Householders with a drive, a few paths and a small lawn want to clear leaves in ten or twenty minutes without a cord, an engine or a heavy machine. They need a cordless handheld leaf blower, carried and worked with one gloved hand. Wet leaves stuck to paving call for a fast, narrow jet. Dry leaves call for a broader stream of more air. The user picks normal, high or a half-minute boost with the thumb of the carrying hand. Letting go must stop the blower.

It works outdoors in sun, dust and damp, from 0 to 40 °C, and lives on a garage shelf. It should be as quiet as the price allows. This is a mid-priced product: cost matters, but not at the expense of a season's hard use. We expect to sell 100,000 a year.

It must take our existing battery pack. The pack has a 4 mm deep, 2.2 mm high slot along each side, centred 29.6 mm above its underside. Its nose takes three 6.3 x 0.8 mm tabs. A notch in its top, 4 mm deep and 16 mm wide, lies about 100 mm behind the nose.

| Need | Target or limit |
|---|---|
| Jet speed, boost | at least 50 m/s |
| Blowing force, boost | at least 10 N |
| Flow as a broad stream, boost | at least 0.2 m³/s |
| Mass with pack | at most 4 kg |
| Size in use, with pack | at most 1,100 x 160 x 300 mm |
| Longest piece when stowed, no tools | at most 600 mm |
| Finger force to keep it running | at most 15 N |
| Clenched hand on the start control | 100 N without damage |
| Thumb force to free the pack | at most 30 N |
| Access to moving blades | none for a 12 mm finger, pack fitted, other hand-removable pieces on or off |
| Battery pack | 58 V, 2.5 Ah, 165 x 90 x 62 mm, 1.0 kg |

The designer's answer:

**How much air, and which fan**

I start at the outlet. A 61 mm bore has 29 cm² of area, so 0.17 m³/s leaves it at 58 m/s. The blowing force is 1.2 x 0.17 x 58 = 12 N, and the jet alone takes 0.5 x 1.2 x 58² = 2.0 kPa. The duct will cost more, so I want about 3.5 kPa from the fan. That is 600 W of work on the air.

A radial wheel could do it. At a tip speed of 70 m/s it would be about 125 mm across and turn at about 11,000 rpm. But 600 W at that speed is 0.53 Nm. An axial fan at 24,000 rpm needs 0.24 Nm. Motor mass roughly follows torque, so the radial layout costs another 400 g or so of motor, and it turns the air through a scroll. I choose the axial fan, with a bought 750 W brushless motor.

For the jet 24,000 rpm would do, but the broad stream would stop at 0.195 m³/s. So the motor is wound for 25,200 rpm, where it gives 0.28 Nm, and the boost runs at that speed. All speeds in the duct rise by the same 5%, so the angles below still hold. With the nozzle on, 0.18 m³/s then leaves at 61 m/s, and the air takes some 690 W and 0.26 Nm. That is close to the motor's limit, so the controller must hold the shaft to 750 W.

The fan is 86 mm across on a 46 mm hub. The ring of duct round that hub has 43 cm², so the air passes at 39 m/s. A 76 mm fan on the same hub would push it to about 56 m/s, nearly as fast as the jet itself, and the losses would follow. At 24,000 rpm and the mean radius of 33 mm the blades move at 83 m/s. If they give the air 35 m/s of swirl, the ideal pressure is 1.2 x 83 x 35 = 3.5 kPa. That swirl leaves at 42° to the axis, so seven curved guide vanes meet it at 42° and turn it straight. Eleven blades and seven vanes share no factor, so no two blades pass vanes at the same moment.

**Hiding the motor in the air**

The motor is 40 mm across and 55 mm long. Upstream of the fan it would add its whole length to the body and stand in the intake. Downstream it disappears behind the hub, with its shaft pointing back, and a tail cone closes the air stream behind it.

The cone also cools it. Air enters six 24 x 4 mm slots in the cone, runs back through the ventilated motor and four 9 mm holes in its mounting plate, and escapes through the 1.5 mm gap behind the fan hub. I estimate 3.4 l/s. That carries about 4 W/K, so 120 W of loss would warm this air by 30 K. This must be tested.

The duct divides where the motor has to go in. The collector carries the flared intake, the first part of the vanes and the motor plate. The straightener slips over its front end with the rest of the vanes and the cone. Both are drawn along the axis. The collector is PA6-GF30 because it holds the motor and keeps the blade gap at 0.6 to 0.8 mm. The straightener carries no motor, so PP-GF30 will do.

The fan is PA6-GF30 too. A plain blade at 25,200 rpm pulls on its root with 1,360 x 2,639² x (0.043² - 0.023²)/2 = 6.3 MPa. My blades grow wider outward, which makes it about 7.7 MPa. The nut would make nylon creep, so it clamps a brass bush instead.

**A long blower on a short shelf**

In use the blower is almost a metre long, so the front must come off. One 547 mm piece would meet the shelf limit. Splitting it into a tube and a nozzle gives the broad stream as well: with the nozzle off, the outlet is 82 mm wide.

Both pieces are HDPE, extrusion blow moulded with 1.8 mm walls. Injection would need a long drafted core for each. Blown walls vary, so I don't trust a push fit. Each joint is a bayonet: two studs run in L-shaped channels and click into 6 mm holes after a twist of 18° (tube) or 20° (nozzle). The channels are only 3 mm deep with sloping flanks, so that the parison fills them.

With the tube off, the 98 mm mouth would admit a hand, so a screen stands in it. Four foam pads line the wall behind the screen against noise.

**Pack, finger and thumb**

The pack slides forward on two ribs in a bay at the rear, which balances the front. A sprung acetal latch drops 3 mm into its notch, and a wire spring pushes it out about 5 mm when the latch lifts. The bay tips 5° nose down. Air enters below it through side and belly grilles and passes the controller's heat sink, which has ten fins.

At 50 V, 750 W at the shaft and 120 W of loss draw about 17 A. A trigger switch for that current is large, so a 3 A microswitch only tells the controller to run. The trigger pivots at its front end. Its spring gives 4.1 N at rest and 6.8 N when squeezed, 32 mm from the pivot. Wire of 0.7 mm instead of 0.6 mm would give 13.2 N, and a finger closer to the pivot than 30 mm would need over 15 N. Two cheeks on the handle flank the trigger's front and carry a finger that lies there, so it can pull only from 22 mm outward. A clenched hand is another matter: 100 N at 40 mm from the pivot puts 82 N on the upper stop, 49 mm from it. That stop is propped by a rib against the handle's roof, which sees about 82/(2 x 5 x 1.5) = 5.5 MPa.

The loop handle leaves 48 mm under the middle of the grip. Two silicone buttons in front of the grip select the speeds, each over a small tact switch; a gloved thumb must try their reach.

**Shells and assembly at 100,000 a year**

Housing and handle are ASA for the sun, injection moulded as left and right halves with 2.5 mm walls and drawn sideways. The parts inside sit in ribs and sockets or on pegs, which are open along that draw. The air inlets are PP, whose hooks can flex. Trigger and latch are acetal because they pivot. Motor, switches, connectors, screws, nut, washer and ejector pin are bought.

The order is:
1. Screw the motor to the collector, add fan, washer, nut and plug, and balance the rotor. Then screw on the straightener.
2. Line the diffuser, screw in its screen and slip it onto the straightener.
3. Load the left handle half and close it with two screws.
4. Screw the heat sink to the controller, solder on its wires and pot the board in its tray.
5. Plug the motor leads together, lay everything in the left housing, close the right one with six screws, then fit the inlets with two.
6. Twist on tube and nozzle, and slide in the pack.

All ten shell screws are 3.9 x 16 and go in from the right.

**Against the brief**

- Jet speed: 61 m/s worked out; to be tested.
- Blowing force: 13 N worked out; to be tested.
- Broad stream: 0.2 m³/s worked out with the nozzle off; to be tested. Duct and jet need 1.5 x (0.2/0.17)² + 0.9 = 3.0 kPa, and I estimate 0.04 kPa more for the close bars in the intake. At 24,000 rpm the swirl would fall to 26 m/s, which gives only 2.6 kPa. At 25,200 rpm the fan gives 1.2 x 87 x 30 = 3.1 kPa. My estimates can err by more than the few percent to spare, so the need isn't shown; the blades may need more pitch. Top speed and top flow never come together.
- Mass: met. Pack 1.0, motor 0.4 and the rest 2.0 kg make 3.4 kg; the limit is 4 kg.
- Size: met, 993 x 137 x 258 mm over pack, inlets and buttons, of 1,100 x 160 x 300 mm.
- Stowed: met. The body with its pack is 520 mm long and the tube 441 mm, both under 600 mm.
- Finger force: met. The spring's 6.8 N at 32 mm and the switch's 1.5 N at 12 mm make 236 Nmm. That is 6 N at the tip and 11 N at 22 mm, as far in as a finger can pull. The return of so soft a spring must be tested.
- Clenched hand: low stress in the prop, but up to 82 x 4/(10 x 2²/6) = 49 MPa in the trigger's tongue, and acetal yields at about 65 MPa; to be tested, and thickened if it bends.
- Pack release: not shown. It takes about 10 N from the latch spring with the thumb 21 mm from the pivot, plus friction, so some 12 N. The back of the latch's niche stands 6 mm from the pivot, which keeps the middle of a 12 mm thumb at least 12 mm away. There it needs 12 x 21/12 = 21 N; a spring of 0.8 mm wire instead of 0.7 mm would make that 35 N. The ejector spring also presses the notch on the latch, 41 mm from the pivot. If it pushes with 25 N, friction of 0.2 adds 25 x 0.2 x 41/12 = 17 N, which is too much. Its force must be worked out, and its wire thinned if so. The spring's 4 N at rest must still hold the latch down when the pack is shaken; to be tested.
- Finger access: met by size, even if an inlet lifts. Intake slots are at most 6.6 mm wide, the housing's gaps behind them about 8 mm and screen gaps 11 mm. I estimate 36 N to spread the weakest slats to 12 mm, which needs a test.
- Pack: the 1.5 mm rails fit its 2.2 mm slots. The bay, latch and three tabs are laid out on its sizes, but the pack's drawing must still give the exact places of tabs and notch.
- Letting go: the spring opens the microswitch, but unwritten software must then stop the motor; not shown.
- Ten to twenty minutes: 2.5 Ah lasts 9 minutes at 17 A. Twenty need 7.5 A on average, so the lower speeds must be set to suit.
- Weather and hard use: not shown. PP and HDPE need UV stabiliser; motor, controller and switches need dust, damp and life tests, also at 40 °C.
- Noise and cost: not yet measured, not costed.

Some weak spots stay open. The bayonets have 0.8 mm of play on the diameter, and a wall that strays by a tenth changes that by about 0.4 mm, so some will feel loose until the sockets are held closer. The inlets' front ends hang on hooks and may lift a little when pulled; these need a deeper grip. The housing's windows behind them must therefore stop a finger by themselves. With a bar behind only every second or third slat they would be 12.5 mm wide and up to 23 mm high, and would pass one. So a bar lies behind every slat. That leaves 5.8 mm, or about 8 mm where a hook passes, and costs some 4% of the intake's area. Deep ribs may leave faint sink marks along the bay. Every fan needs trimming on its motor, and the controller's software, which sets the speeds, holds the shaft to 750 W and ends the boost, is still to be written.

design.py (build123d, millimetres) builds the pieces and their assembly, and ends with product, the parts list, where each made piece names the folder of its shop programs. Its other words: bodies: what moves as one, the first standing still; joins: how the copies of a body hold; joints: a tree, each at 0 in the pose drawn; after: joints that move first; holds_by: the pair that keeps a setting, or hand, or load; stops: copies that meet at the end of a range; followers: pushed along until they touch; springs: their two ends; cables: drawn only; order: each copy with the way it comes from, and how far; show: about six seconds of the product at work; stands: false if it is held, hung or bolted down; comes_out: pulls right out; bends: pressed aside as the other moves; in_place: wound, tied or threaded where it sits; yearly: how many are made in a year; spec: the ratings, loads, sizes and flows of such a product. Part 1 of 2:

FILE: design.py
"""Cordless axial leaf blower, 58 V."""
from functools import cache
from itertools import pairwise
from math import asin, cos, degrees, radians, sqrt, tan

from build123d import *


# Shells are drawn as the right half. Outlines are (x, z) corners; a third number is the corner's radius.
AXIS = 73  # height of the air duct
WALL, RIB, LAP, DRAFT, PLAY = 2.5, 1.5, 1.3, 0.6, 0.2
WEB, RIB_DRAFT, SEAT_DEPTH, FUNNEL = 1, 0.5, 8, 2  # tip of a deep rib, draft of all ribs, depth and lead-in of their seats
OUT = 72  # beyond the widest face
SIDE, ADD, CUT, KEEP = Plane.XZ, Mode.ADD, Mode.SUBTRACT, Mode.INTERSECT
STANDING = (Align.CENTER, Align.CENTER, Align.MIN)

# Body: its lines from belly to crown as (x, half width, z), and how far belly, flank and shoulder bulge between them
STATIONS = (2, 5, 10, *range(18, 415, 12))
FLOOR = [(2, 0, 0), (245, 0, 0), (270, 0, 3), (292, 0, 11), (345, 0, 12.5), (414, 0, 17)]
CHINE = [(2, 30, 0.6), (37, 47, 0.6), (225, 47, 0.6), (250, 38, 1.5), (272, 29, 9.5), (292, 27, 17), (345, 26, 18.5), (414, 24, 22.5)]
WAIST = [(2, 42, 33), (8, 51, 33), (20, 59, 33), (37, 62, 33), (225, 62, 33), (250, 60, 33), (284, 56, 35), (348, 51, 37), (414, 44, 38.5)]
SHOULDER = [(2, 36, 151), (8, 48, 147), (18, 55, 142), (40, 57.5, 136.5), (185, 58.5, 122.5), (233, 59.5, 112), (270, 58.5, 103), (348, 56.5, 96.5), (414, 54, 89.5)]
DECK = [(2, 24, 154), (8, 28, 156), (18, 34, 157), (35, 38.5, 157), (185, 38, 144.5), (227, 36.5, 141), (375, 31.5, 122), (414, 31, 118.5)]
RIDGE = [(2, 22.5, 156), (8, 27, 158), (18, 33.5, 159), (35, 38, 159), (185, 37.5, 146.5), (227, 36, 144), (240, 34.5, 149), (255, 33, 157), (267, 32.5, 160.5),
         (282, 32, 158), (323, 31.5, 141.5), (357, 31, 129), (377, 31, 124), (414, 30.5, 120.5)]
CROWN = [(2, 0, 157), (18, 0, 162), (40, 0, 164), (83, 0, 160.5), (183, 0, 152), (200, 0, 153.5), (222, 0, 163), (262, 0, 174), (295, 0, 170), (324, 0, 158),
         (354, 0, 145), (382, 0, 135), (400, 0, 130.5), (414, 0, 129)]
BULGE = [(2, 1.7, 5.5, 0.2), (30, 1.7, 5.5, 1.5), (225, 1.7, 5, 1.5), (292, 1.7, 6, 2.5), (414, 1.5, 6.3, 3)]
LEDGE = (-1.2, 0.5)  # step along the shoulder
BACK, MOUTH = 3.5, 412.5
KEEL = [(-30, 77), (5, 68), (68, 45, 120), (103, 16, 8), (117, -10), (-30, -10)]
KEEL_W, KEEL_SWEEP = 37, 0.3
SCOOP = [(-10, 72.4), (105, 60, 50), (138, 33, 12), (114, 11), (-10, 11)]
FOOT = {0: [(376, 0), (376.5, 27), (389.5, 27), (390, 0)], 34: [(345, 0), (346, 39), (407.5, 39), (408.5, 0)]}
FOOT_R, FOOT_BLEND = 5, 3
SIDE_LABEL = [(49.5, 130, 4), (190, 116, 4), (209, 81.5, 4), (47.5, 100.5, 4)]
TOP_LABEL = [(83, 155.6), (184, 147.2), (184, 165), (83, 170)]
LABEL_DEPTH, BORDER, BLEND = 0.6, 1.3, 11

# Intake
INLET = [(-5, 85), (203, 63, 70), (246, 33, 8), (226, 0.2), (-5, 0.2)]
INLET_GAP, INLET_FRAME, BEAD, BEAD_Z = 0.3, 5, 4.6, 31
SLOT_Z, SLOT_H, SLOT_PITCH, SLOTS = 9.8, 6.6, 8.8, 6
GRILLE = [(128, 0), (260, 0), (260, 59), (108, 59), (125, 30)]
BARS, BAR = (100, *range(144, 241, 16)), 3.5  # the housing's upright bars behind the slots
TIES, TIE, TIE_DEPTH = BARS[2:-1:2], 3, 0.6  # over every second bar, a tie joins the inlet's slats under their face
LOUVRES, LOUVRE_W = [(52, 88, 52.7), (72, 108, 43.9), (89, 120, 35.1)], 46  # from, to, z
HOOKS, HOOK_W = (135, 182), 6
HOOK = [(-57, 13.5), (-46, 13.35), (-46, 12.2), (-50.4, 10.5), (-50.4, 11.4), (-56, 11.5)]  # (y, z)
NOSE_HOOK = [(-4.9, -1.9), (3.9, -1.8), (3.9, -0.7), (0, 1), (0, 0.1), (-4.5, 0.05)]  # (depth past its catch, height over the inlet's rim)
NOSE_HOOKS = [((232, 42), -35, 60.9, 0.13), ((236.5, 18.5), -121, 52.2, 0.31)]  # middle and slant on the rim, half width and taper of the wall's inside
FLOOR_RIBS, FLOOR_RIB_H, FLOOR_ROWS, FLOOR_SLOT = range(130, 236, 21), 9, range(9, 37, 9), (18, 6)  # the belly's grille

# Handle
LOOP_OUT = [(3, 153), (56, 227, 55), (160, 254.5, 300), (232, 254.5, 35), (320, 151)]
LOOP_IN = [(84, 153), (59, 166, 11), (76, 194, 25), (158, 215.5, 200), (199, 215, 16), (245, 149)]
LOOP_W = [(0, 37), (0.03, 31), (0.06, 26), (0.1, 21.5), (0.15, 19.3), (0.24, 17), (0.65, 17), (0.82, 20), (1, 22)]  # half width along the loop
GRIP = [(35, 220), (80, 177.5), (147, 200), (145, 224, 4), (168, 226, 4), (174, 244, 20), (173, 262), (35, 262)]
GROOVE, NICKS = 1.3, (17, 19.2)  # round the grip, and above the rear seam
POD = [(175, 236), (184, 255.5, 8), (243, 255.5, 8), (256, 248.5, 20), (266, 236), (266, 208), (250, 208), (222, 236)]
POD_PLAN, POD_R, POD_BLEND = [(160, 6), (160, -16), (262, -16, 15), (262.4, 6)], 3, 8
BEZEL, BEZEL_W = [(149, 219), (149.5, 212, 1.2), (176, 213.5), (181, 208.5, 3), (198, 208.5), (207, 203.5, 1.2), (211, 206.5), (200, 221)], 9.3  # its deep front keeps fingers off the trigger near the pivot
SEAMS = [((50.3, 189), -38), ((247.5, 195), 31.5)]  # middle, slant
SPIGOTS = [(8, 8, 12), (15, 10, 22)]  # half length, half width, depth
GRIP_RIBS, HANDLE_GATE = [((72, 212), 25), ((110, 224), 15), ((132, 230), 15)], (244.6, 168.2)

# Shell screws: x, z, and how far right of the parting the two bosses meet
LATCH_AT = (31, 163.5)
HOUSING_SCREWS = [(*LATCH_AT, 8), (199, 139.5, -10), (251.5, 187, 2), (380.5, 128.5, 7.5), (379, 16, 2), (283, 15, 10)]
HANDLE_SCREWS = [(92, 221, 2), (182.5, 238.5, 2)]
INLET_SCREWS = [(22, 74.6, -33), (114.5, 26.5, -8)]
OPEN_WELLS = {380.5: 1, 283: -1}  # wells that run out up or down through the skin
WELL, BOSS_WALL, POST, PILOT, PILOT_L, CLEAR, NEST = 9.2, 1.7, 8, 3.3, 33, 4.3, 1.5

# Trigger, about its pivot, and microswitch
TRIGGER_AT, TRIGGER_W, TRIGGER_SWING, TRUNNION = (199, 223), 14, 9, 4
TRIGGER = [(-45, 0), (-43.8, -11), (-40.5, -22, 2.5), (-21, -13.5, 50), (3.5, -11.5, 3), (5, 0)]
TRIGGER_SLOT = [(-46.5, -1), (-46.5, -20), (3, -18), (8, -13.5), (6, -1)]
TRIGGER_SEAT, TRIGGER_WEBS = (-32, -4), {0: [(-6, -20), (6, -15)], 90: [(-6, -17), (6, -17)]}
TRIGGER_SPRING = dict(wire=0.6, outer=7, active_coils=9, free_length=25.5, fitted_length=18)
SWITCH_AT, SWITCH, SWITCH_HOLES, SWITCH_HOLE = (211.3, 233), (10, 6.4, 20), [(2, -4.75), (2, 4.75)], 2.4  # subminiature microswitch
PLUNGER_Z, PLUNGER_OUT, PLUNGER_TRAVEL = 2.5, 1.8, 1.6  # it trips 8.4 +-0.5 from its holes; the trigger sweeps from 9.4 to 7.4
TAGS = (8, 0, -8)  # common (at the plunger's end), normally open, normally closed; the first two are wired

# Speed panel
PANEL_X, PANEL_Z, PANEL, TONGUE = 214.5, 249.5, (49, 28, 8.2), (55, 14, 1.6)
PANEL_WALL, BUTTON, BUTTON_X, BUTTON_TRAVEL = 1.8, 11.5, (-13.25, 13.25), 0.25
KEYPAD, KEYPAD_TAB, KEYPAD_Z, KEYPAD_PADS = (49, 19), (55, 12), 244.4, [(21.5, -6.5), (21.5, 6.5)]
PCB, TACT = 1.6, (6, 3.5, 5)  # tact switch: side, body height, whole height
SKIRT_R, LIP_SQUEEZE = 8.2, 0.4
LIP_Z = PANEL_Z + PANEL[2] - PANEL_WALL + LIP_SQUEEZE - (KEYPAD_Z + PCB + TACT[2])

# Battery bay, measured along and above its floor
BAY_AT, BAY_TILT, GUIDES = (0, 87.5), -5, (12, 44)
PACK, PACK_R, PACK_LIFT, PACK_NOSE, RAIL = (165, 90, 62), 16, 0.45, 157.5, 30
PACK_SEAMS, END_WALL = (21, 25, 46), PACK_NOSE + 1
STRIP, STRIP_AT, STRIP_RIBS, BLADE_Y = (2.5, 52, 20), (END_WALL + 3.2, 48), (-10.8, -4, 4, 10.8), (-15, 15, 5)  # tabs: plus, minus, temperature
BLADE, BLADE_OUT, BLADE_HOLES, BLADE_HOLE = (33, 6.3, 0.8), 19, (3, 11), 2.4  # tab 6.3 x 0.8
LATCH_PAD = [(-28, -0.5), (-7, 6.5), (0, 6.5), (-5, 3.5), (-24.5, -2.5), (-25, -4.5), (-27.5, -4.5)]
LATCH_ARM = [(5.5, -2), (14, -10), (25.5, -10), (36, -19), (34.3, -22), (33.3, -22), (24, -13.5), (12.5, -13.5), (3, -4.5)]
LATCH_W, THUMB_RIDGES, LATCH_SWING, LATCH_SEAT, NICHE = 34, 6, 10, (21, -10), (25, 154.3, 183)  # niche: back, floor, top
LATCH_HUB = HOUSING_SCREWS[0][2] - NEST - 0.3  # half width of hub and arm
LATCH_SPRING = dict(wire=0.7, outer=7, active_coils=6, free_length=14.5, fitted_length=12)
PIN_AT, PIN, PIN_BOSS, BOW_SLOT = (PACK_NOSE + 11.55, 8.6), (5, 60), 20, (12, 33)
KEEPER = (PIN_AT[0] + 11, 14, 3.3, 16.6)  # x, top, and height and half width of its slot
EJECTOR = dict(wire=1.4, radius=3.5, pitch=1.6, wound=4 * 360 + 56, tail=18, arm=22, bridge=18, corner=3, free=-35, tilt=14)  # free, the bow leans into the bay; the pack winds it up

# Controller
BOARD, BOARD_AT, CRADLE = (76, 90), (218, 0, 107), (-26, 26)
TRAY, TRAY_Z, TRAY_WALL, RESIN_TOP = (81, 95), (-4.5, 7.5), 1.5, 6.5  # heights from the board's underside
SINK, SINK_X, SINK_BASE, SINK_PAD, FINS, FIN = (34, 62, 16), 14, 5, 0.5, 10, 2
FIN_PITCH = (SINK[1] - FIN) / (FINS - 1)
SINK_HOLES, PAD_HOLE = [(0, side * (FINS / 2 - 1) * FIN_PITCH) for side in (-1, 1)], 3.5
PHASE_PADS = [(34.5, y) for y in (-15, 0, 15)]
PACK_PADS = [(-33.5, -37), (-33.5, -24), (-33.5, -16)]  # plus, minus, temperature
SIGNAL_PADS = [(x, 41) for x in (21, 17, 30, 34)]  # two to the microswitch, two to the keypad

# Wiring
POWER_WIRE, SIGNAL_WIRE, WIRE_Y, COMB_SLOT = 2.6, 1.3, (2.5, 4), 5  # wires are pressed into combs in the left half
CONNECTOR, CONNECTOR_X, SLEEVE, LEAD_Z = (6, 36), 286, (7.2, 30), (135, 141, 147)
LEAD_COMB = CONNECTOR_X + CONNECTOR[1] / 2 + 1
HANDLE_COMB, HANDLE_COMB_Z, FENCE, WIRE_WAY = (252, 260), 151, (7, 8.5), 10.5

# Fan unit: (x, radius) from the collector's rim
RIM_X, RIM_R, RIM_SEAT, REST_Z, CRUSH = 268, 57.5, 55, 32, 0.04  # the shell screws draw each rest so much tight
RING_X = RIM_X - 1.3
FAN_R, FAN_L, HUB_R, BORE_R, BLADES, VANES = 43, 32.5, 23, 43.7, 11, 7
FAN_BLADE = [(21.5, 14.5, 31, 5.2, 2), (44, 16, 30, 10.8, 1.5)]  # radius, leading edge, trailing edge, half chord, edge thickness
CAMBER, BLADE_FOOT = 0.35, (0.8, 0.3)
PLATE_X, THROAT, MOTOR_X, COLLECTOR_L, BOSS_X, BOSS_R = 34, 36.5, 37, 60, 17, 51.5
SOCKET_L, VANE_L = COLLECTOR_L - BOSS_X, 30
VANE, VANE_INLET, VANE_OFFSET, VANE_FOOT = 1.9, 42, 9, 3  # the guide vanes are curved, so that their noses face the swirl
CONE = [(SOCKET_L, HUB_R - 0.25), (126, HUB_R - 1.2, 240), (181, 3.6)]  # the straightener's tail
CONE_WALL, CONE_SLOTS, CONE_SLOT = 2, 6, (138, 162, 4)  # from, to, width; cooling air enters here, runs back through the motor and leaves behind the fan's hub
MOTOR, MOTOR_PILOT, MOTOR_PCD, VENT, VENT_PCD, LEADS = (40, 55), (14, 2.5), 25, 9, 28, (25.5, 29, 32.5)
SHAFT, SHAFT_FLATS, THREAD_X, NUT_SEAT, COLLAR_X, POCKET_R = 7, 5.5, 3.5, 12, 26, 7.5
BUSH, BUSH_L, BUSH_GROOVE, BUSH_CHAMFER = 10, COLLAR_X - NUT_SEAT, (9, 2), 0.3
FAN_HUB = [(0.5, POCKET_R + 0.1), (0.5, POCKET_R + 2.5), (7, HUB_R - 0.6, 10), (FAN_L, HUB_R), (FAN_L, HUB_R - 2), (8.3, HUB_R - 2.6, 8), (3.5, POCKET_R + 3.6),
           (3.5, POCKET_R + 2), (NUT_SEAT + 3, POCKET_R + 1.85), (NUT_SEAT + 3, 7.15), (COLLAR_X - 0.5, 7), (COLLAR_X - 0.5, 4), (NUT_SEAT + 0.5, 4), (NUT_SEAT + 0.5, POCKET_R - 0.05)]
BALANCE_RING = [(0.5, 14.5), (0.5, 16.5), (4.5, 16.7), (4, 14.3)]  # trimmed until the rotor runs true to G6.3

# Diffuser, tube and nozzle: (x, radius) from each one's rear end
DIFFUSER_X, DIFFUSER_L, NECK_R, FLANGE_R, SPIGOT_R, STEP_X = 391, 122, 48.5, 52, 51.4, 24.3
COLLAR_RIBS, COLLAR_R = (24.5, 34, 43), 56
SCREEN_X, SCREEN_R, SCREEN_H, SCREEN_RINGS, SCREEN_BOSS, SCREEN_BOSS_L = 115, 48.7, 5, (11, 23, 35), 42, 12
LINER, LINER_X, LINER_R = (60, 70, 4), 28, 48.3  # noise pad: length, degrees, thickness
TUBE_X, NOZZLE_X, TUBE_WALL, STUD_X = 439.5, 811, 1.8, 25.5
SOCKET_R = {"tube": 53.6, "nozzle": 46.3}  # 0.8 of play on the diameter, as the blown wall strays by a tenth
TUBE = [(0, 55.3), (3, 55.3), (4.5, SOCKET_R["tube"]), (80, SOCKET_R["tube"], 40), (97.5, 49.9), (371.5, 44.1), (407.5, 44.1), (440.5, 43)]
NOZZLE = [(0, 48.1), (3, 48.1), (4.5, SOCKET_R["nozzle"]), (36, SOCKET_R["nozzle"]), (83, 44.9, 110), (140, 33, 170), (175, 32.3)]
CHANNEL = [(-9, 0.8), (18.5, 0.8, 4.2), (18.5, -15.2, 6.9), (32.5, -15.2, 6.9), (32.5, 15.3, 6), (-9, 15.3)]  # bayonet, seen square on
CHANNEL_H, CHANNEL_FLANK, CHANNEL_TURN, DETENT = 3, 30, 16.4, 6  # the flanks slope, so that the parison fills them
STUD = [(6.8, -1.3), (4.5, 2.8), (3.55, 2.8), (2.35, 4)]  # (radius, height); its tip clicks into the detent
STUD_HOLLOW = [(7.6, -3), (4.9, -1.15), (2.7, 1.4), (1.2, 2.15)]
TUBE_LABEL = [(183, -26, 5), (316, -26, 5), (316, 26, 5), (183, 26, 5)]
THUMB_PAD, THUMB_PAD_H = [(-9, -9), (15, -9, 5.5), (15, 8), (-9, 8)], 1.8  # a step in the crook of the tube's channel, clear of the flank that holds the stud
LOCK_ANGLE = {name: 2 * degrees(asin(CHANNEL_TURN / 2 / r)) for name, r in SOCKET_R.items()}


def frame(at, angle=0):
    """The side view with its origin at (x, z), turned by angle."""
    return Plane(SIDE.location * Location(at, angle))


def spot(at, angle=0):
    return Location((at[0], 0, at[1]), (0, -angle, 0))


BAY = frame(BAY_AT, BAY_TILT)


def path(points, close=False):
    wire = Wire.make_polygon([p[:2] for p in points], close)
    for x, z, radius in (p for p in points if len(p) > 2):
        wire = wire.fillet_2d(radius, wire.vertices().sort_by_distance((x, z))[:1])
    return wire


def outline(points, grow=0):
    wire = path(points, True)
    return Face(wire.offset_2d(grow, Kind.INTERSECTION) if grow else wire)


def rect(x0, x1, z0, z1):
    return [(x0, z0), (x1, z0), (x1, z1), (x0, z1)]


def left(way):
    return Vector(-way.Y, way.X).normalized()


def inset(points, depth):
    """A chain of points moved to its left."""
    ways = [left(b - a) for a, b in pairwise(points)]
    return [p + (a + b) * (depth / (1 + a.dot(b))) for p, a, b in zip(points, ways[:1] + ways, ways + ways[-1:])]


def along(rows, x):
    """The row at x, on curves through the rows that never overshoot them."""
    k = max(i for i, row in enumerate(rows[:-1]) if row[0] <= x)
    step = rows[k + 1][0] - rows[k][0]
    t, row = (x - rows[k][0]) / step, []
    for c in range(1, len(rows[0])):
        rates = [(b[c] - a[c]) / (b[0] - a[0]) for a, b in pairwise(rows)]
        slopes = [rates[0], *(2 * p * q / (p + q) if p * q > 0 else 0 for p, q in pairwise(rates)), rates[-1]]
        row.append(rows[k][c] + step * t * (t * (3 - 2 * t) * rates[k] + (1 - t) ** 2 * slopes[k] + t * (t - 1) * slopes[k + 1]))
    return row


def around(count, start=0):
    return [Rot(start + 360 * k / count, 0, 0) for k in range(count)]


# Features

def pad(shape, start=0, end=OUT, grow=0, draft=DRAFT, mode=ADD, on=SIDE):
    """An outline drawn out from the parting; it narrows by draft."""
    face = outline(shape, grow) if isinstance(shape, list) else shape
    solid = Solid.extrude(face, (0, 0, end - start))
    if draft:
        solid = solid.draft(solid.faces().sort_by(Axis.Z)[1:-1], Plane.XY, draft)
    add(on.offset(start) * solid, mode=mode)


def rib(a, b, start=0, thick=RIB, on=SIDE):
    a, b = Vector(a), Vector(b)
    half = left(b - a) * thick / 2
    pad([tuple(p)[:2] for p in (a - half, b - half, b + half, a + half)], start, draft=-RIB_DRAFT, on=on)


def peg(at, d, start, end=OUT, draft=-DRAFT, mode=ADD, on=SIDE):
    pad(Pos(at) * Face(Wire.make_circle(d / 2)), start, end, draft=draft, mode=mode, on=on)


def rod(radius, start, end, mode=ADD, taper_to=None):
    """A cylinder or cone along x."""
    on = Plane.YZ.offset(start)
    add(Solid.make_cone(radius, taper_to, end - start, on) if taper_to else Solid.make_cylinder(radius, end - start, on), mode=mode)


def turned(points, axis=Axis.X, mode=ADD):
    revolve(SIDE * outline(points), axis, mode=mode)


def border(shape, skin):
    """A round bead along an outline on the side of a body."""
    edges = []
    for edge in (SIDE.offset(OUT) * path(shape, True)).edges():
        points, normals = zip(*(skin.find_intersection_points(Axis(edge @ t, (0, 1, 0)))[0] for t in (0, 0.5, 1)))
        edges.append(Edge.make_spline(points, [edge % t - (0, (edge % t).dot(n) / n.Y, 0) for t, n in enumerate(normals[::2])]))
    line = Wire(edges)
    return Solid.sweep(Plane(line @ 0, z_dir=line % 0) * Wire.make_circle(BORDER), line, mode=Pos(0, -5, 0) * line)


# Bodies of the shells, each at a depth under its outer face

@cache
def hull(depth):
    sections = []
    for x in STATIONS:
        floor, chine, waist, shoulder, deck, ridge, crown = (Vector(along(line, x)) for line in (FLOOR, CHINE, WAIST, SHOULDER, DECK, RIDGE, CROWN))
        ledge = shoulder + LEDGE
        belly, flank, slope = ((a + b) / 2 - left(b - a) * 2 * rise for a, b, rise in zip((chine, waist, ledge), (waist, shoulder, deck), along(BULGE, x)))
        points = inset([floor - (1, 0), floor + Vector(0.52, 0.006) * chine.X, chine, belly, waist, flank, shoulder, ledge, slope, deck, ridge,
                        crown + Vector(0.58, -0.015) * ridge.X, crown - (1, 0)], depth) * 2
        edges = [Edge.make_bezier(*points[i:j + 1]) for i, j in pairwise((0, 2, 4, 6, 7, 9, 10, 12, 13))]
        sections.append(Plane((x + depth * max(0, 1 - x / 40), 0, 0), (0, -1, 0), (-1, 0, 0)) * Wire(edges))
    return Solid.make_loft(sections).split(SIDE)

@cache
def loop(depth):
    outer, inner, sections = path(LOOP_OUT), path(LOOP_IN), []
    for t in (k / 48 for k in range(49)):
        a, b = outer @ t - left(outer % t) * depth, inner @ t + left(inner % t) * depth
        wide = along(LOOP_W, t)[0] + 1 - depth * max(1, 1.4 - 5 * t)
        arch = [a + (b - a) * u + (0, 0, h * wide) for u, h in ((0, 0), (0.012, 0.85), (0.12, 1.175), (0.88, 1.175), (0.988, 0.85), (1, 0))]
        sections.append(SIDE.offset(-1) * Wire([Edge.make_bezier(*arch), Edge.make_line(b, a)]))
    return Solid.make_loft(sections).split(SIDE)


def sharp(edge, solid):
    a, b = (face.normal_at(edge @ 0.5) for face in solid.faces() if edge in face.edges())
    return a.get_angle(b) > 10


def between_seams():
    ends = [tuple((Location(*seam) * Pos(x, 0)).position)[:2] for seam in SEAMS for x in (-36, 36)]
    return [*ends, (300, 270), (20, 270)]


@cache
def body(depth):
    with BuildPart() as part:
        add(hull(depth))
        for x in (BACK - 20, MOUTH):
            pad(rect(x, x + 20, -10, 200), -1, grow=depth, draft=-1, mode=CUT)
        extrude(SIDE.offset(-1) * outline(KEEL, depth), 1.1 * OUT, dir=(KEEL_SWEEP, -1, 0), mode=CUT)
        pad(SCOOP, KEEL_W - depth, grow=depth, draft=-1, mode=CUT)
    return part.part


def foot_section(z, plan, radius):
    """The foot's plan at a height. It rises outward by the draft."""
    corners = [(p.X, -p.Y, z + p.Y * tan(radians(DRAFT))) for p in plan[1:-1]]
    face = Face(Wire.make_polygon([(plan[0].X, 0, z), *corners, (plan[-1].X, 0, z)]))
    return face.fillet_2d(radius, face.vertices().sort_by(Axis.Y)[:2])

@cache
def housing_body(depth):
    with BuildPart() as part:
        add(loop(depth))
        pad(between_seams(), -1, grow=depth, draft=-DRAFT, mode=CUT)
        pad(rect(0, 100, 140, 156.5 - depth), -1, draft=0, mode=CUT)
        add(body(depth))
        fillet(part.edges().filter_by(lambda e: (m := e @ 0.5).X > 240 and m.Y < -15 and 160 < m.Z < 180), BLEND + depth)
        loft([foot_section(z + depth, inset([Vector(p) for p in plan[::-1]], depth), FOOT_R - depth) for z, plan in FOOT.items()])
        if not depth:
            fillet(part.edges(Select.NEW).filter_by(lambda e: (e @ 0.5).Y < -0.1), FOOT_BLEND)
    return part.part


def inlet_body(depth):
    return body(depth - WALL - INLET_GAP)


@cache
def handle_body(depth):
    with BuildPart() as part:
        extrude(outline(POD_PLAN, -depth), 260, dir=(0, 0, 1))
        pad(POD, grow=-depth, draft=1.5, mode=KEEP, end=20)
        fillet(part.edges().filter_by(lambda e: e.center().Z > 238 and e.center().Y < -1 and sharp(e, part.part)), POD_R - depth)
        add(loop(depth))
        pad(between_seams(), -1, grow=-depth - PLAY / 2, mode=KEEP)
        if not depth:
            grip = part.faces().filter_by(GeomType.BSPLINE).sort_by(SortBy.AREA)[-1]
            fillet(grip.edges().filter_by(lambda e: (m := e @ 0.5).X > 170 and m.Y < -0.01 and m.Z > 205), POD_BLEND)
    return part.part


# Screw bosses

def boss(x, z, d, start):
    """A round boss, or one that runs out into the skin above or below it."""
    if x not in OPEN_WELLS:
        return peg((x, z), d, start)
    r, way = d / 2, OPEN_WELLS[x]
    pad([(x - r, z + 12 * way), (x - r, z - r * way, r - 0.1), (x + r, z - r * way, r - 0.1), (x + r, z + 12 * way)], start, draft=-DRAFT)


def wells(screws, grow=0):
    with BuildPart() as part:
        for x, z, meet in screws:
            boss(x, z, WELL + 2 * grow, meet + WALL - grow * (WALL + NEST) / BOSS_WALL)
    return part.part


def parting(solid):
    return solid.faces().filter_by(GeomType.PLANE).filter_by_position(Axis.Y, -0.001, 0.001)


def right_half(half, shape, screws):
    """Wells for the screw heads, each with a nest for the other half's post, and a rebate along the rim."""
    skin = shape(WALL / 2 - PLAY / 2)
    with BuildPart() as part:
        add(wells(screws, BOSS_WALL))
        add(skin.fuse(Solid.make_box(MOUTH, OUT, 260)), mode=KEEP)
        add(half - extrude(parting(skin), -LAP, mode=Mode.PRIVATE))
        with BuildPart(mode=CUT):
            add(wells(screws))
            for x, z, meet in screws:
                peg((x, z), POST + 2 * PLAY, min(meet - NEST, 0), meet, DRAFT)
                peg((x, z), CLEAR, meet, meet + WALL, 0)
    return part.part


def left_half(half, shape, screws):
    """Posts that take the screws, and a tongue along the rim"""
    skin = shape(WALL / 2 + PLAY / 2)
    with BuildPart() as tongue:
        extrude(parting(half), LAP - PLAY)
        extrude(parting(skin), 2 * LAP, both=True, mode=KEEP)
    with BuildPart() as part:
        for x, z, meet in screws:
            peg((x, z), POST, -meet)
            if x in OPEN_WELLS:
                boss(x, z, POST + 0.6, 0)
            peg((x, z), PILOT, -meet, PILOT_L - meet, DRAFT, CUT)
        add(skin.fuse(Solid.make_box(MOUTH, OUT, 260)), mode=KEEP)
        add([half, tongue.part - Pos(0, 20, 0) * wells(screws, BOSS_WALL + PLAY)])
        mirror(about=SIDE, mode=Mode.REPLACE)
    return part.part


# Housing

def ring(x, radius):
    """A rib round the duct. It starts anew at the flank, to stay thin at its root."""
    low, high = AXIS - 0.8 * radius, AXIS + 0.8 * radius
    for z0, z1, start in ((-5, low, 0), (low - 1, high + 1, 0.55 * radius), (high, HANDLE_COMB_Z + 2, 0)):
        rib((x, z0), (x, z1), start, WEB)
    with Locations((x, 0, AXIS)):
        rod(radius, -2, 2, CUT)


def rests(x, seat):
    """Two ribs whose edges, (x, radius), grip a round part when the halves are screwed shut."""
    first, last, radius = seat[0][0], seat[-1][0], seat[-1][1]
    with BuildPart() as part:
        for z in (AXIS - REST_Z, AXIS + REST_Z):
            rib((x + first, z), (x + last, z), sqrt(radius ** 2 - (REST_Z + RIB) ** 2))
        add(Pos(x, 0, AXIS) * Solid.revolve(SIDE * outline([(first - 1, 0), (first - 1, seat[0][1]), *seat[1:-1], (last + 1, radius), (last + 1, 0)]), 360, Axis.X), mode=CUT)
    return part.part


def housing_ribs():
    """All that stands inside a housing half"""
    with BuildPart() as part:
        ring(RING_X, RIM_SEAT)
        ring(DIFFUSER_X + WALL + 1.7, NECK_R + PLAY)
        add(rests(RIM_X, [(-1.5, RIM_SEAT), (-0.3, RIM_SEAT), (CRUSH, RIM_R - CRUSH), (WALL - CRUSH, RIM_R - CRUSH), (WALL + 0.8, RIM_SEAT), (10, RIM_SEAT)]))
        add(rests(DIFFUSER_X, [(-9, BORE_R + 2.33 - CRUSH), (-3, BORE_R + 2.25 - CRUSH)]))  # on the straightener
        add(rests(DIFFUSER_X, [(WALL + PLAY, NECK_R - CRUSH), (MOUTH - 5 - DIFFUSER_X, NECK_R - CRUSH)]))
        rib((RING_X, AXIS), (RIM_X + WALL + 2, AXIS), RIM_SEAT + PLAY)  # keys of collector and diffuser
        rib((DIFFUSER_X - 3, AXIS), (DIFFUSER_X + 4, AXIS), NECK_R + 0.8)
        for x in FLOOR_RIBS[1:-1]:
            rib((x, 0), (x, FLOOR_RIB_H))
        x, top, high, wide = KEEPER  # the ejector's tails pass under this rib
        rib((x, -WEB / 2), (x, top), thick=WEB, on=BAY)
        pad(rect(x - 2, x + 2, -WALL, high), 0, wide, mode=CUT, on=BAY)
        rib((x + 6, -6), (x + 6, -WEB / 2), thick=WEB, on=BAY)  # and bear on this one
        rib((0, -WEB / 2), (x + 8, -WEB / 2), thick=WEB, on=BAY)
        rib((END_WALL, -WEB / 2), (END_WALL, 85), thick=WEB, on=BAY)
        rib((10, RAIL), (END_WALL, RAIL), PACK[1] / 2 - 3.5, on=BAY)
        for z in GUIDES:
            rib((0, z), (END_WALL, z), PACK[1] / 2 + 0.6, WEB, BAY)
        for z in STRIP_RIBS:  # cradle of the terminal strip
            rib((END_WALL, STRIP_AT[1] + z), (END_WALL + 11, STRIP_AT[1] + z), STRIP[1] / 2 - SEAT_DEPTH, WEB, BAY)
        peg(PIN_AT, POST + 0.5, PIN_BOSS, on=BAY)
        peg(PIN_AT, PIN[0] - 0.5, PIN_BOSS, draft=DRAFT, mode=CUT, on=BAY)
        for x in (-TRAY[0] / 2 - 1, *CRADLE, TRAY[0] / 2 + 1):  # cradle of the controller
            rib((x, TRAY_Z[0] - 5), (x, TRAY_Z[1] + 5), TRAY[1] / 2 - SEAT_DEPTH, on=frame(BOARD_AT[::2]))
        rib((HANDLE_COMB[0] - 5, HANDLE_COMB_Z), (RING_X, HANDLE_COMB_Z), thick=WEB)  # combs for the wires
        for x in (CONNECTOR_X, LEAD_COMB):
            rib((x, LEAD_Z[0] - 7), (x, LEAD_Z[-1] + 7), thick=WEB)
        for seam, (long, wide, deep) in zip(SEAMS, SPIGOTS):
            rib((-long - 15, WALL + 1.1 - deep), (long + 15, WALL + 1.1 - deep), thick=2, on=frame(*seam))
        rib((NICHE[0] + 0.5, LATCH_AT[1] + 9), (NICHE[0] + 0.5, 190), thick=3)  # back of the latch's niche
        (x, z), on = LATCH_SEAT, frame(LATCH_AT)
        rib((x - 7, z - 3.5 - RIB / 2), (x + 1, z - 3.5 - RIB / 2), on=on)  # the latch rests here
        rib((x - 3, z - 3.5 - RIB / 2), (x - 3, z + LATCH_SPRING["fitted_length"]), LATCH_HUB + 0.8, WEB, on)  # a web beside its arm ties that rest to the spring's seat
        spring_seat(x, z + LATCH_SPRING["fitted_length"], on)
    return part.part


def spring_seat(x, z, on):
    """A rib that a spring stands under, with a cup for its end."""
    rib((x - 6, z - 0.25), (x + 6, z - 0.25), thick=3.5, on=on)
    add(on * Solid.make_cylinder(3.8, 3, Plane((x, z, 0), z_dir=(0, -1, 0))), mode=CUT)


@cache
def housing_openings():
    """What the core cuts from the parting outward."""
    with BuildPart() as part:
        pad(rect(-10, 12, 0, PACK[2] + 1.5), 0, PACK[1] / 2 + 0.4, on=BAY)
        fillet(part.edges().group_by(Axis.Y)[0].sort_by(Axis.Z)[-1], PACK_R)
        with BuildPart() as niche:
            pad(rect(-10, *NICHE), 0, LATCH_W / 2 + 0.5)
            fillet(niche.edges().group_by(Axis.Y)[0].sort_by(Axis.Z)[-1], 11)
        for seam, (long, wide, deep) in zip(SEAMS, SPIGOTS):
            pad(rect(-long, long, -deep, 2), 0, wide + PLAY / 2, PLAY / 2, on=frame(*seam))
        with Locations((MOUTH, 0, AXIS)):
            rod(NECK_R + PLAY, -4, 4)
    return part.part


def floor_slots(side):
    """Short slots between cross ribs, which leave a spine along the parting"""
    long, wide = FLOOR_SLOT
    return [Solid.make_box(long, wide, 2 * WALL, Plane(((x0 + x1 - long) / 2, side * y - wide / 2, -1))) for x0, x1 in pairwise(FLOOR_RIBS) for y in FLOOR_ROWS]


def seat(shape, half, on):
    """Room in the ribs for a part that the halves close over, with a funnel that leads it in."""
    pad(shape, 0, half + PLAY, PLAY / 2, 0, on=on)
    pad(shape, half - SEAT_DEPTH, half - SEAT_DEPTH + 2 * FUNNEL, FUNNEL, 30, on=on)


def grille(windows, margin):
    """Cuts the side grille's windows, a margin away from the scoop, and those over the louvres."""
    with BuildSketch(mode=Mode.PRIVATE) as sketch:
        add(outline(INLET, -INLET_FRAME))
        add(outline(SCOOP, margin), mode=CUT)
        add(outline(GRILLE), mode=KEEP)
        add([outline(window) for window in windows], mode=KEEP)
        add([outline(rect(x0 + 12, x1, z + 2, z + 6.5)) for x0, x1, z in LOUVRES])
    return [Solid.extrude(SIDE.offset(30) * face, (0, 30 - OUT, 0)) for face in sketch.faces() if face.area > 30]


@cache
def housing_half():
    rows = [SLOT_Z + (k - 0.5) * SLOT_PITCH for k in range(1, SLOTS + 1)]  # a bar behind every slat of the inlet, to stop a finger
    with BuildPart() as part:
        pad(INLET, grow=BEAD)  # bead along the inlet's edge
        pad(INLET, -1, grow=PLAY, draft=-DRAFT, mode=CUT)
        split(bisect_by=Plane.XY.offset(BEAD_Z))
        add(inlet_body(0), mode=KEEP)
        add([housing_body(0), border(SIDE_LABEL, hull(LABEL_DEPTH))])
        with BuildPart(mode=CUT):
            pad(TOP_LABEL, -1, draft=-DRAFT)
            add(hull(LABEL_DEPTH), mode=CUT)
        with BuildPart(mode=CUT):
            add(housing_body(WALL))
            add(housing_ribs(), mode=CUT)
        with BuildPart(mode=CUT):
            add(housing_openings())
            add(grille([rect(x0 + BAR / 2, x1 - BAR / 2, z0 + 1.5, z1 - 1.5) for x0, x1 in pairwise(BARS) for z0, z1 in pairwise(rows)], WALL + 1.5))
            for x in HOOKS:
                pad(rect(x - HOOK_W / 2 - 0.5, x + HOOK_W / 2 + 0.5, HOOK[4][1] - PLAY / 2, rows[0] + 3), 45, draft=0)
            for at, slant, *_ in NOSE_HOOKS:
                pad(rect(-HOOK_W / 2 - 0.5, HOOK_W / 2 + 0.5, -INLET_FRAME, NOSE_HOOK[4][1] + PLAY / 2), 45, draft=0, on=frame(at, slant))
            add(floor_slots(-1))
            pad(rect(-5, 32, -30, -2.9), -1, draft=0, on=BAY)  # the inlets' bosses pass here
            peg(INLET_SCREWS[1][:2], WELL + 2 * BOSS_WALL + 1.2, 30, 45, 0)
            pad(rect(END_WALL - 3, END_WALL + 3, *BOW_SLOT), 0, EJECTOR["bridge"] / 2 + 1.5, on=BAY)  # seats and windows in the ribs
            x, z = STRIP_AT
            pad(rect(x - 5, x, z - 5, z + 5), 0, STRIP[1] / 2 - SEAT_DEPTH - 1, on=BAY)
            seat(rect(x, x + STRIP[0], z - STRIP[2] / 2, z + STRIP[2] / 2), STRIP[1] / 2, BAY)
            seat(rect(-TRAY[0] / 2, TRAY[0] / 2, *TRAY_Z), TRAY[1] / 2, frame(BOARD_AT[::2]))
            peg(PIN_AT, PIN[0] + PLAY, 0, PIN[1] / 2 + PLAY, 0, on=BAY)
            peg(PIN_AT, POST - 0.5, PIN_BOSS, PIN_BOSS + 3, 30, on=BAY)
    return part.part


def make_housing_right():
    return right_half(housing_half(), housing_body, HOUSING_SCREWS)


def make_housing_left():
    with BuildPart() as notches:  # for the wires and their connectors; the right half's ribs shut them
        for z in LEAD_Z:
            pad(rect(RING_X - 2, LEAD_COMB + 2, z - POWER_WIRE / 2, z + POWER_WIRE / 2), 0, COMB_SLOT, 0.05)
        for x in HANDLE_COMB:
            pad(rect(-SIGNAL_WIRE / 2, SIGNAL_WIRE / 2, -2, 2), 0, COMB_SLOT, 0.05, on=frame((x, HANDLE_COMB_Z)))
        pad(rect(CONNECTOR_X - 1, CONNECTOR_X + 1, LEAD_Z[0], LEAD_Z[-1]), 0, WIRE_Y[0] + (SLEEVE[0] + PLAY) / 2, (SLEEVE[0] + PLAY) / 2)
    return left_half(housing_half() - notches.part, housing_body, HOUSING_SCREWS)


# Air inlets

def hook(profile, out=0, taper=0):
    across = Vector(1, taper) * HOOK_W
    solid = Solid.extrude(Pos(0, -out, 0) * Pos(-across / 2) * (Plane.YZ * outline(profile)), across)
    return solid.draft(solid.faces().filter_by(Axis.X), SIDE.offset(50), -DRAFT)


def inlet_half(bosses=()):
    with BuildPart() as part:
        add(inlet_body(0))
        pad(INLET, -1, mode=KEEP)
        with BuildPart():
            for x0, x1, z in LOUVRES:
                pad([(x0 - 1, z + 1.2, 0.5), (x0 + 3, z - 1.2), (x1, z - 1.2), (x1, z + 1.2)], KEEL_W, LOUVRE_W)
            for x, z, _ in bosses:
                peg((x, z), WELL + 4.4, KEEL_W, LOUVRE_W, DRAFT)
        add(inlet_body(WALL), mode=CUT)
        with BuildPart(mode=CUT):
            add(grille([rect(0, 260, z - SLOT_H / 2, z + SLOT_H / 2) for z in (SLOT_Z + k * SLOT_PITCH for k in range(SLOTS))], 0.8))
            with BuildPart(mode=CUT):
                for x in TIES:
                    pad(rect(x - TIE / 2, x + TIE / 2, SLOT_Z + SLOT_PITCH / 2, SLOT_Z + SLOTS * SLOT_PITCH), draft=0)
                add(inlet_body(TIE_DEPTH), mode=KEEP)
        with Locations([(x, 0) for x in HOOKS]):
            add(hook(HOOK))
        add([spot(at, slant) * hook(NOSE_HOOK, *wall) for at, slant, *wall in NOSE_HOOKS])
    return part.part


def make_inlet_right():
    return right_half(inlet_half(INLET_SCREWS[1:]), inlet_body, INLET_SCREWS)


def make_inlet_left():
    return left_half(inlet_half(), inlet_body, INLET_SCREWS)


# Handle

@cache
def handle_openings():
    """What the core cuts from the parting outward."""
    with BuildPart() as part:
        for seam, (long, wide, deep) in zip(SEAMS, SPIGOTS):
            pad(rect(WALL - long, long - WALL, -deep - 3, 5), 0, wide - WALL, on=frame(*seam))
        for x in (FENCE[0], -FENCE[1]):  # fences keep the wires off the front spigot's screw
            pad(rect(x, x + FENCE[1] - FENCE[0], 1 - SPIGOTS[1][2], 0), 0, draft=-DRAFT, mode=CUT, on=frame(*SEAMS[1]))
        pad(TRIGGER_SLOT, 0, TRIGGER_W / 2 + 0.3, on=frame(TRIGGER_AT))
        peg(HOUSING_SCREWS[2][:2], WELL + 2 * BOSS_WALL + 0.6, 0, SPIGOTS[1][1] + 1, 0)  # a boss of the housing pins the front spigot
        pad(rect(PANEL_X - PANEL[0] / 2, PANEL_X + PANEL[0] / 2, PANEL_Z, 262), 0, PANEL[1] / 2 + PLAY, 0.3)
    return part.part


def handle_ribs():
    """All that stands inside a handle half"""
    with BuildPart() as part:
        for place in GRIP_RIBS:
            rib((0, -25), (0, 25), on=frame(*place))
        peg(TRIGGER_AT, POST, TRIGGER_W / 2 + 0.4)
        peg(TRIGGER_AT, TRUNNION + 0.3, TRIGGER_W / 2, draft=DRAFT, mode=CUT)
        rib((-53, -2.8), (-47, -2.8), on=frame(TRIGGER_AT))  # the trigger's two stops
        rib((-53, 0.8), (-45, 0.8), on=frame(TRIGGER_AT, -TRIGGER_SWING))
        rib((-49, 0.8), (-49, 25), on=frame(TRIGGER_AT, -TRIGGER_SWING))  # props the upper stop against the roof
        spring_seat(TRIGGER_SEAT[0], TRIGGER_SEAT[1] + TRIGGER_SPRING["fitted_length"], frame(TRIGGER_AT))
        for hole in SWITCH_HOLES:
            peg(hole, 3.8, SWITCH[1] / 2 + PLAY / 2, on=frame(SWITCH_AT))
            peg(hole, SWITCH_HOLE - PLAY, 0.4, 4, on=frame(SWITCH_AT))
        for x in (PANEL_X - PANEL[0] / 2 - 1.4, PANEL_X + PANEL[0] / 2 + 1.4):  # slotted for panel and keypad
            rib((x, KEYPAD_Z - 2.5), (x, 260), thick=2)
            pad(rect(x - 2, x + 2, PANEL_Z, PANEL_Z + TONGUE[2]), 0, TONGUE[1] / 2 + PLAY, 0.15, mode=CUT)
            pad(rect(x - 2, x + 2, KEYPAD_Z, KEYPAD_Z + PCB), 0, KEYPAD_TAB[1] / 2 + PLAY, 0.15, mode=CUT)
    return part.part

@cache
def handle_half():
    with BuildPart() as part:
        add(handle_body(0))
        with BuildPart(mode=CUT):
            pad(GRIP, -1, 25, draft=-DRAFT)
            pad(GRIP, -1, 25, -GROOVE, mode=CUT)
            for z in NICKS:
                pad(rect(-8, 3, z - 0.5, z + 0.5), 10, 25, draft=0, on=frame(*SEAMS[0]))
            add(loop(LABEL_DEPTH), mode=CUT)
        with BuildPart():
            pad(BEZEL, 0, BEZEL_W)
            for seam, (long, wide, deep) in zip(SEAMS, SPIGOTS):
                pad(rect(-long, long, 1 - deep, 1), 0, wide, on=frame(*seam))
                pad(rect(-long - WALL, long + WALL, -deep, WALL - deep), 0, wide + WALL, on=frame(*seam))
            pad(rect(-9, 9, -9, 0), -1, draft=-DRAFT, mode=CUT, on=frame(HANDLE_GATE))
        with BuildPart(mode=CUT):
            add(handle_body(WALL))
            add(handle_ribs(), mode=CUT)
        add(handle_openings(), mode=CUT)
    return part.part


def make_handle_right():
    return right_half(handle_half(), handle_body, HANDLE_SCREWS)


def make_handle_left():
    return left_half(handle_half(), handle_body, HANDLE_SCREWS)


def trigger_body(depth):
    with BuildPart() as part:
        extrude(SIDE * outline([(x, z or 2 * depth, *r) for x, z, *r in TRIGGER], -depth), TRIGGER_W / 2 - depth, both=True)
        draft(part.faces().filter_by(Axis.Y), Plane.XY, -1)
        fillet(part.edges().filter_by(lambda e: abs(e.center().Y) > 1 and e.center().Z < -1), 2.2 - depth)
    return part.part

def make_trigger():
    half, (seat_x, seat_z) = TRIGGER_W / 2, TRIGGER_SEAT
    with BuildPart() as part:
        add(trigger_body(0))
        add(trigger_body(1.8), mode=CUT)
        with Locations((TRIGGER[0][0] - 2.5, 0, -1)):  # tongue between the stops
            Box(7, 10, 2)
        for side in (1, -1):
            add(Solid.make_cylinder(TRUNNION / 2, 4.3, Plane((0, side * (half - 1.5), 0), z_dir=(0, side, 0))))
        with BuildSketch(), Locations((TRIGGER[-1][0] - 0.85, 0)):  # arm that works the switch
            Rectangle(1.7, 8)
        extrude(amount=14.5, taper=DRAFT)
        with BuildPart():  # cross that seats the spring
            step = [(5.5, seat_z), (2.6, seat_z), (2.4, 0)]
            for turn, root in TRIGGER_WEBS.items():
                web = Solid.extrude(SIDE.offset(-0.55) * outline([*root, *step, *((-x, z) for x, z in step[::-1])]), (0, -1.1, 0))
                add(Location((seat_x, 0, 0), turn) * web.draft(web.faces().filter_by(Axis.Y), Plane.XY, DRAFT))
    return part.part


def coil(wire, outer, fitted_length, **_):
    with BuildPart() as part:
        with BuildSketch():
            Circle(outer / 2)
            Circle(outer / 2 - wire, mode=CUT)
        extrude(amount=fitted_length)
    return part.part


def make_trigger_spring():
    return coil(**TRIGGER_SPRING)


def make_panel():
    (long, wide, high), wall = PANEL, PANEL_WALL
    with BuildPart() as part:
        with BuildSketch():
            RectangleRounded(long, wide, 1.5)
        extrude(amount=high, taper=1)
        with BuildSketch():
            Rectangle(*TONGUE[:2])
        extrude(amount=TONGUE[2])
        with BuildSketch():
            RectangleRounded(long - 2 * wall, wide - 2 * wall, 1)
        extrude(amount=high - wall, taper=1, mode=CUT)
        with BuildSketch(Plane.XY.offset(high)):
            RectangleRounded(long - 4, wide - 4, 1)
        extrude(amount=-0.4, mode=CUT)
        with Locations([(x, 0) for x in BUTTON_X]):
            Hole(BUTTON / 2 + PLAY)
    return part.part


def make_button():
    """A rubber key that floats on a thin web. Its skirt stands round the switch, and its lip seals under the panel"""
    r, foot = BUTTON / 2, -TACT[2]
    with BuildPart() as part:
        turned([(0, 0), (1.75, 0), (2, 2.6), (SKIRT_R - 1.1, 2.6), (SKIRT_R - 1, foot), (SKIRT_R, foot), (SKIRT_R + 0.1, 3.6), (SKIRT_R + 0.9, LIP_Z), (SKIRT_R + 0.3, LIP_Z),
                (SKIRT_R - 0.9, 3.2), (r, 3.2), (r - 0.05, 7, 0.5), (0, 7.2)], Axis.Z)
    return part.part


def make_keypad():
    with BuildPart() as part:
        with BuildSketch() as sketch:
            Rectangle(KEYPAD[0] - 2 * PLAY, KEYPAD[1])
            Rectangle(*KEYPAD_TAB)
            fillet(sketch.vertices(), 0.8)
        extrude(amount=PCB)
    return part.part


def make_tact_switch():
    side, high, _ = TACT
    with BuildPart() as part:
        with BuildSketch():
            Rectangle(side, side)
        extrude(amount=high)
        with Locations((0, 0, high)):
            Hole(1.8, 1 + BUTTON_TRAVEL)
    return part.part


def make_tact_plunger():
    return Solid.make_cylinder(1.75, TACT[2] - TACT[1] + 1, Plane.XY.offset(TACT[1] - 1))


def make_microswitch():
    with BuildPart() as part:
        Box(*SWITCH)
        with Locations([(SWITCH[0] / 2, 0, z) for z in TAGS]):
            Box(7, 2.8, 0.5)
        for hole in SWITCH_HOLES:
            peg(hole, SWITCH_HOLE, -5, 5, 0, CUT)
        with Locations((-SWITCH[0] / 2, 0, PLUNGER_Z)):
            Box(2 * (2 + PLUNGER_TRAVEL), 3, 1.9, mode=CUT)
    return part.part


def make_switch_plunger():
    x = -SWITCH[0] / 2
    with BuildPart() as part:
        pad([(x + 2, -0.9), (x + 2, 0.9), (x - PLUNGER_OUT, 0.9, 0.8), (x - PLUNGER_OUT, -0.9, 0.8)], -1.45, 1.45, draft=0, on=frame((0, PLUNGER_Z)))
    return part.part


# Battery bay

def make_latch():
    x, z = LATCH_SEAT
    face = path(LATCH_PAD[:2])
    with BuildPart() as part:
        pad(LATCH_PAD, 0, LATCH_W / 2)
        for k in range(THUMB_RIDGES):
            peg(face @ ((k + 1) / (THUMB_RIDGES + 2)), 1.6, 0, LATCH_W / 2 - 1.5, DRAFT)
        pad(rect(NICHE[0] - LATCH_AT[0] - 1.5, 10, -10, 10), LATCH_HUB, draft=-DRAFT, mode=CUT)
        pad(LATCH_ARM, 0, LATCH_HUB)
        peg((0, 0), POST + 6, 0, LATCH_HUB, DRAFT)
        peg((0, 0), POST + 0.5, 0, mode=CUT)
        mirror(about=SIDE)
        add(Solid.make_cone(2.6, 1.8, 3, Plane((x, 0, z - 0.5))))  # peg for the spring
    return part.part


def make_latch_spring():
    return coil(**LATCH_SPRING)


def make_ejector_spring():
    e = EJECTOR
    r, wire, half = e["radius"], e["wire"] / 2, e["bridge"] / 2
    long = e["pitch"] * e["wound"] / 360
    bow = Rot(0, e["wound"], 0) * Pos(0, 0, -r) * path([(0, -half), (-e["arm"], -half, e["corner"]), (-e["arm"], half, e["corner"]), (0, half)])
    with BuildPart() as part:
        with BuildSketch(Plane(bow @ 0, z_dir=bow % 0)):
            Circle(wire)
        sweep(path=bow)
        for side in (1, -1):
            with BuildSketch(SIDE.offset(side * (half + long / 2))):
                Circle(r + wire + 0.02)
                Circle(r - wire - 0.02, mode=CUT)
            extrude(amount=long / 2 + wire + 0.02, both=True)
            with Locations((0, side * (half + long), -r)):
                rod(wire, 0, e["tail"])
    return part.part


def make_pin():
    with BuildPart() as part:
        Cylinder(PIN[0] / 2, PIN[1], align=STANDING)
        chamfer(part.edges().filter_by(GeomType.CIRCLE), 0.5)
    return part.part


def make_blade():
    long, wide, thick = BLADE
    with BuildPart() as part:
        with BuildSketch():
            with Locations((long / 2 - BLADE_OUT, 0)):
                RectangleRounded(long, wide, 1.5)
            with Locations([(x, 0) for x in BLADE_HOLES]):
                Circle(BLADE_HOLE / 2, mode=CUT)
        extrude(amount=thick)
    return part.part


BLADE_PLACES = [Location((0, y + BLADE[2] / 2, 0), (90, 0, 0)) for y in BLADE_Y]


def make_terminal_strip():
    with BuildPart() as part:
        with BuildSketch(Plane.YZ):
            RectangleRounded(*STRIP[1:], 1)
        extrude(amount=STRIP[0])
        with BuildSketch(Plane.YZ), Locations([(y, 0) for y in BLADE_Y]):
            RectangleRounded(4.4, 10, 1)
        extrude(amount=6, taper=1)
        add([place * make_blade() for place in BLADE_PLACES], mode=CUT)
    return part.part


PACK_PLACE = spot(BAY_AT, BAY_TILT) * Pos(PACK_NOSE, 0, PACK_LIFT)


def make_pack():
    long, wide, high = PACK
    with BuildPart() as part:
        extrude(Plane.YZ * outline([(-wide / 2, 0, 4), (wide / 2, 0, 4), (wide / 2, high, PACK_R), (-wide / 2, high, PACK_R)]), long, dir=(-1, 0, 0))
        fillet(part.edges().filter_by(Plane.YZ), 3)
        with Locations([(-long / 2, y, z) for y in (-wide / 2, wide / 2) for z in PACK_SEAMS]):
            Box(long, 2 * LABEL_DEPTH, GROOVE, mode=CUT)
        with Locations([(0, y, RAIL - PACK_LIFT) for y in (-wide / 2, wide / 2)]):
            Box(2 * long - 30, 8, RIB + 0.7, mode=CUT)
        with Locations([(0, y, STRIP_AT[1] - PACK_LIFT) for y in BLADE_Y]):  # contacts with flared mouths
            Box(2 * BLADE_OUT, BLADE[2], BLADE[1] + 2, mode=CUT)
            Box(3, 3, BLADE[1] + 2, (0, 0, 45), mode=CUT)
        with BuildSketch(Plane.YZ.offset(-long)), Locations((0, high / 2)):
            RectangleRounded(wide - 22, high - 20, 8)
        extrude(amount=1, mode=CUT)
        notch = Plane(PACK_PLACE.inverse() * frame(LATCH_AT).location)
        pad([(23, -15.5), (31, -22.7), (34.1, -22.7), (38.2, -15.5)], -8, 8, draft=0, mode=CUT, on=notch)
    return part.part


# Controller

def make_controller():
    with BuildPart() as part:
        with BuildSketch():
            RectangleRounded(*BOARD, 1)
            with Locations((SINK_X, 0)), Locations(SINK_HOLES):
                Circle(1.6, mode=CUT)
            with Locations(PHASE_PADS + PACK_PADS[:2]):
                Circle(1, mode=CUT)
        extrude(amount=PCB)
    return part.part


def tray_body(depth):
    with BuildPart() as part:
        with BuildSketch(Plane.XY.offset(TRAY_Z[1])):
            RectangleRounded(TRAY[0] - 2 * depth, TRAY[1] - 2 * depth, 3 - depth)
        extrude(amount=TRAY_Z[0] - TRAY_Z[1] + depth, taper=1)
    return part.part


def make_tray():
    with BuildPart() as part:
        add(tray_body(0))
        add(tray_body(TRAY_WALL), mode=CUT)
        with BuildSketch(), GridLocations(BOARD[0] - 10, BOARD[1] - 3, 2, 2):  # the board lies on these
            Circle(1)
        extrude(amount=TRAY_Z[0] + 1, taper=-1)
        with BuildSketch(), Locations((SINK_X, 0)):  # the heat sink's base shuts this window
            Rectangle(SINK[0] + PLAY, SINK[1] + PLAY)
        extrude(amount=TRAY_Z[0], mode=CUT)
    return part.part


def make_potting():
    with BuildPart() as part:
        add(tray_body(TRAY_WALL))
        split(bisect_by=Plane.XY.offset(RESIN_TOP), keep=Keep.BOTTOM)
        add([make_tray(), make_controller()], mode=CUT)
        with Locations((SINK_X, 0)):
            Box(*SINK, align=(Align.CENTER, Align.CENTER, Align.MAX), mode=CUT)
            with Locations(SINK_HOLES):
                Cylinder(2.8, PCB + 2.4, align=STANDING, mode=CUT)
    return part.part


def make_connector():
    d, long = CONNECTOR
    with BuildPart() as part:
        turned([(-long / 2, POWER_WIRE / 2), (-long / 2, 2), (8 - long / 2, d / 2), (long / 2 - 8, d / 2), (long / 2, 2), (long / 2, POWER_WIRE / 2)])
    return part.part


def make_shrink_sleeve():
    """Binds the three insulated connectors, so that none pulls apart."""
    with BuildPart() as part:
        with BuildSketch(Plane.YZ):
            SlotCenterToCenter(LEAD_Z[-1] - LEAD_Z[0], SLEEVE[0], 90)
            SlotCenterToCenter(LEAD_Z[-1] - LEAD_Z[0], CONNECTOR[0], 90, mode=CUT)
        extrude(amount=SLEEVE[1] / 2, both=True)
    return part.part


def make_thermal_pad():
    with BuildPart() as part:
        with BuildSketch():
            RectangleRounded(*SINK[:2], 1)
            with Locations(SINK_HOLES):
                Circle(PAD_HOLE / 2, mode=CUT)
        extrude(amount=SINK_PAD)
    return part.part
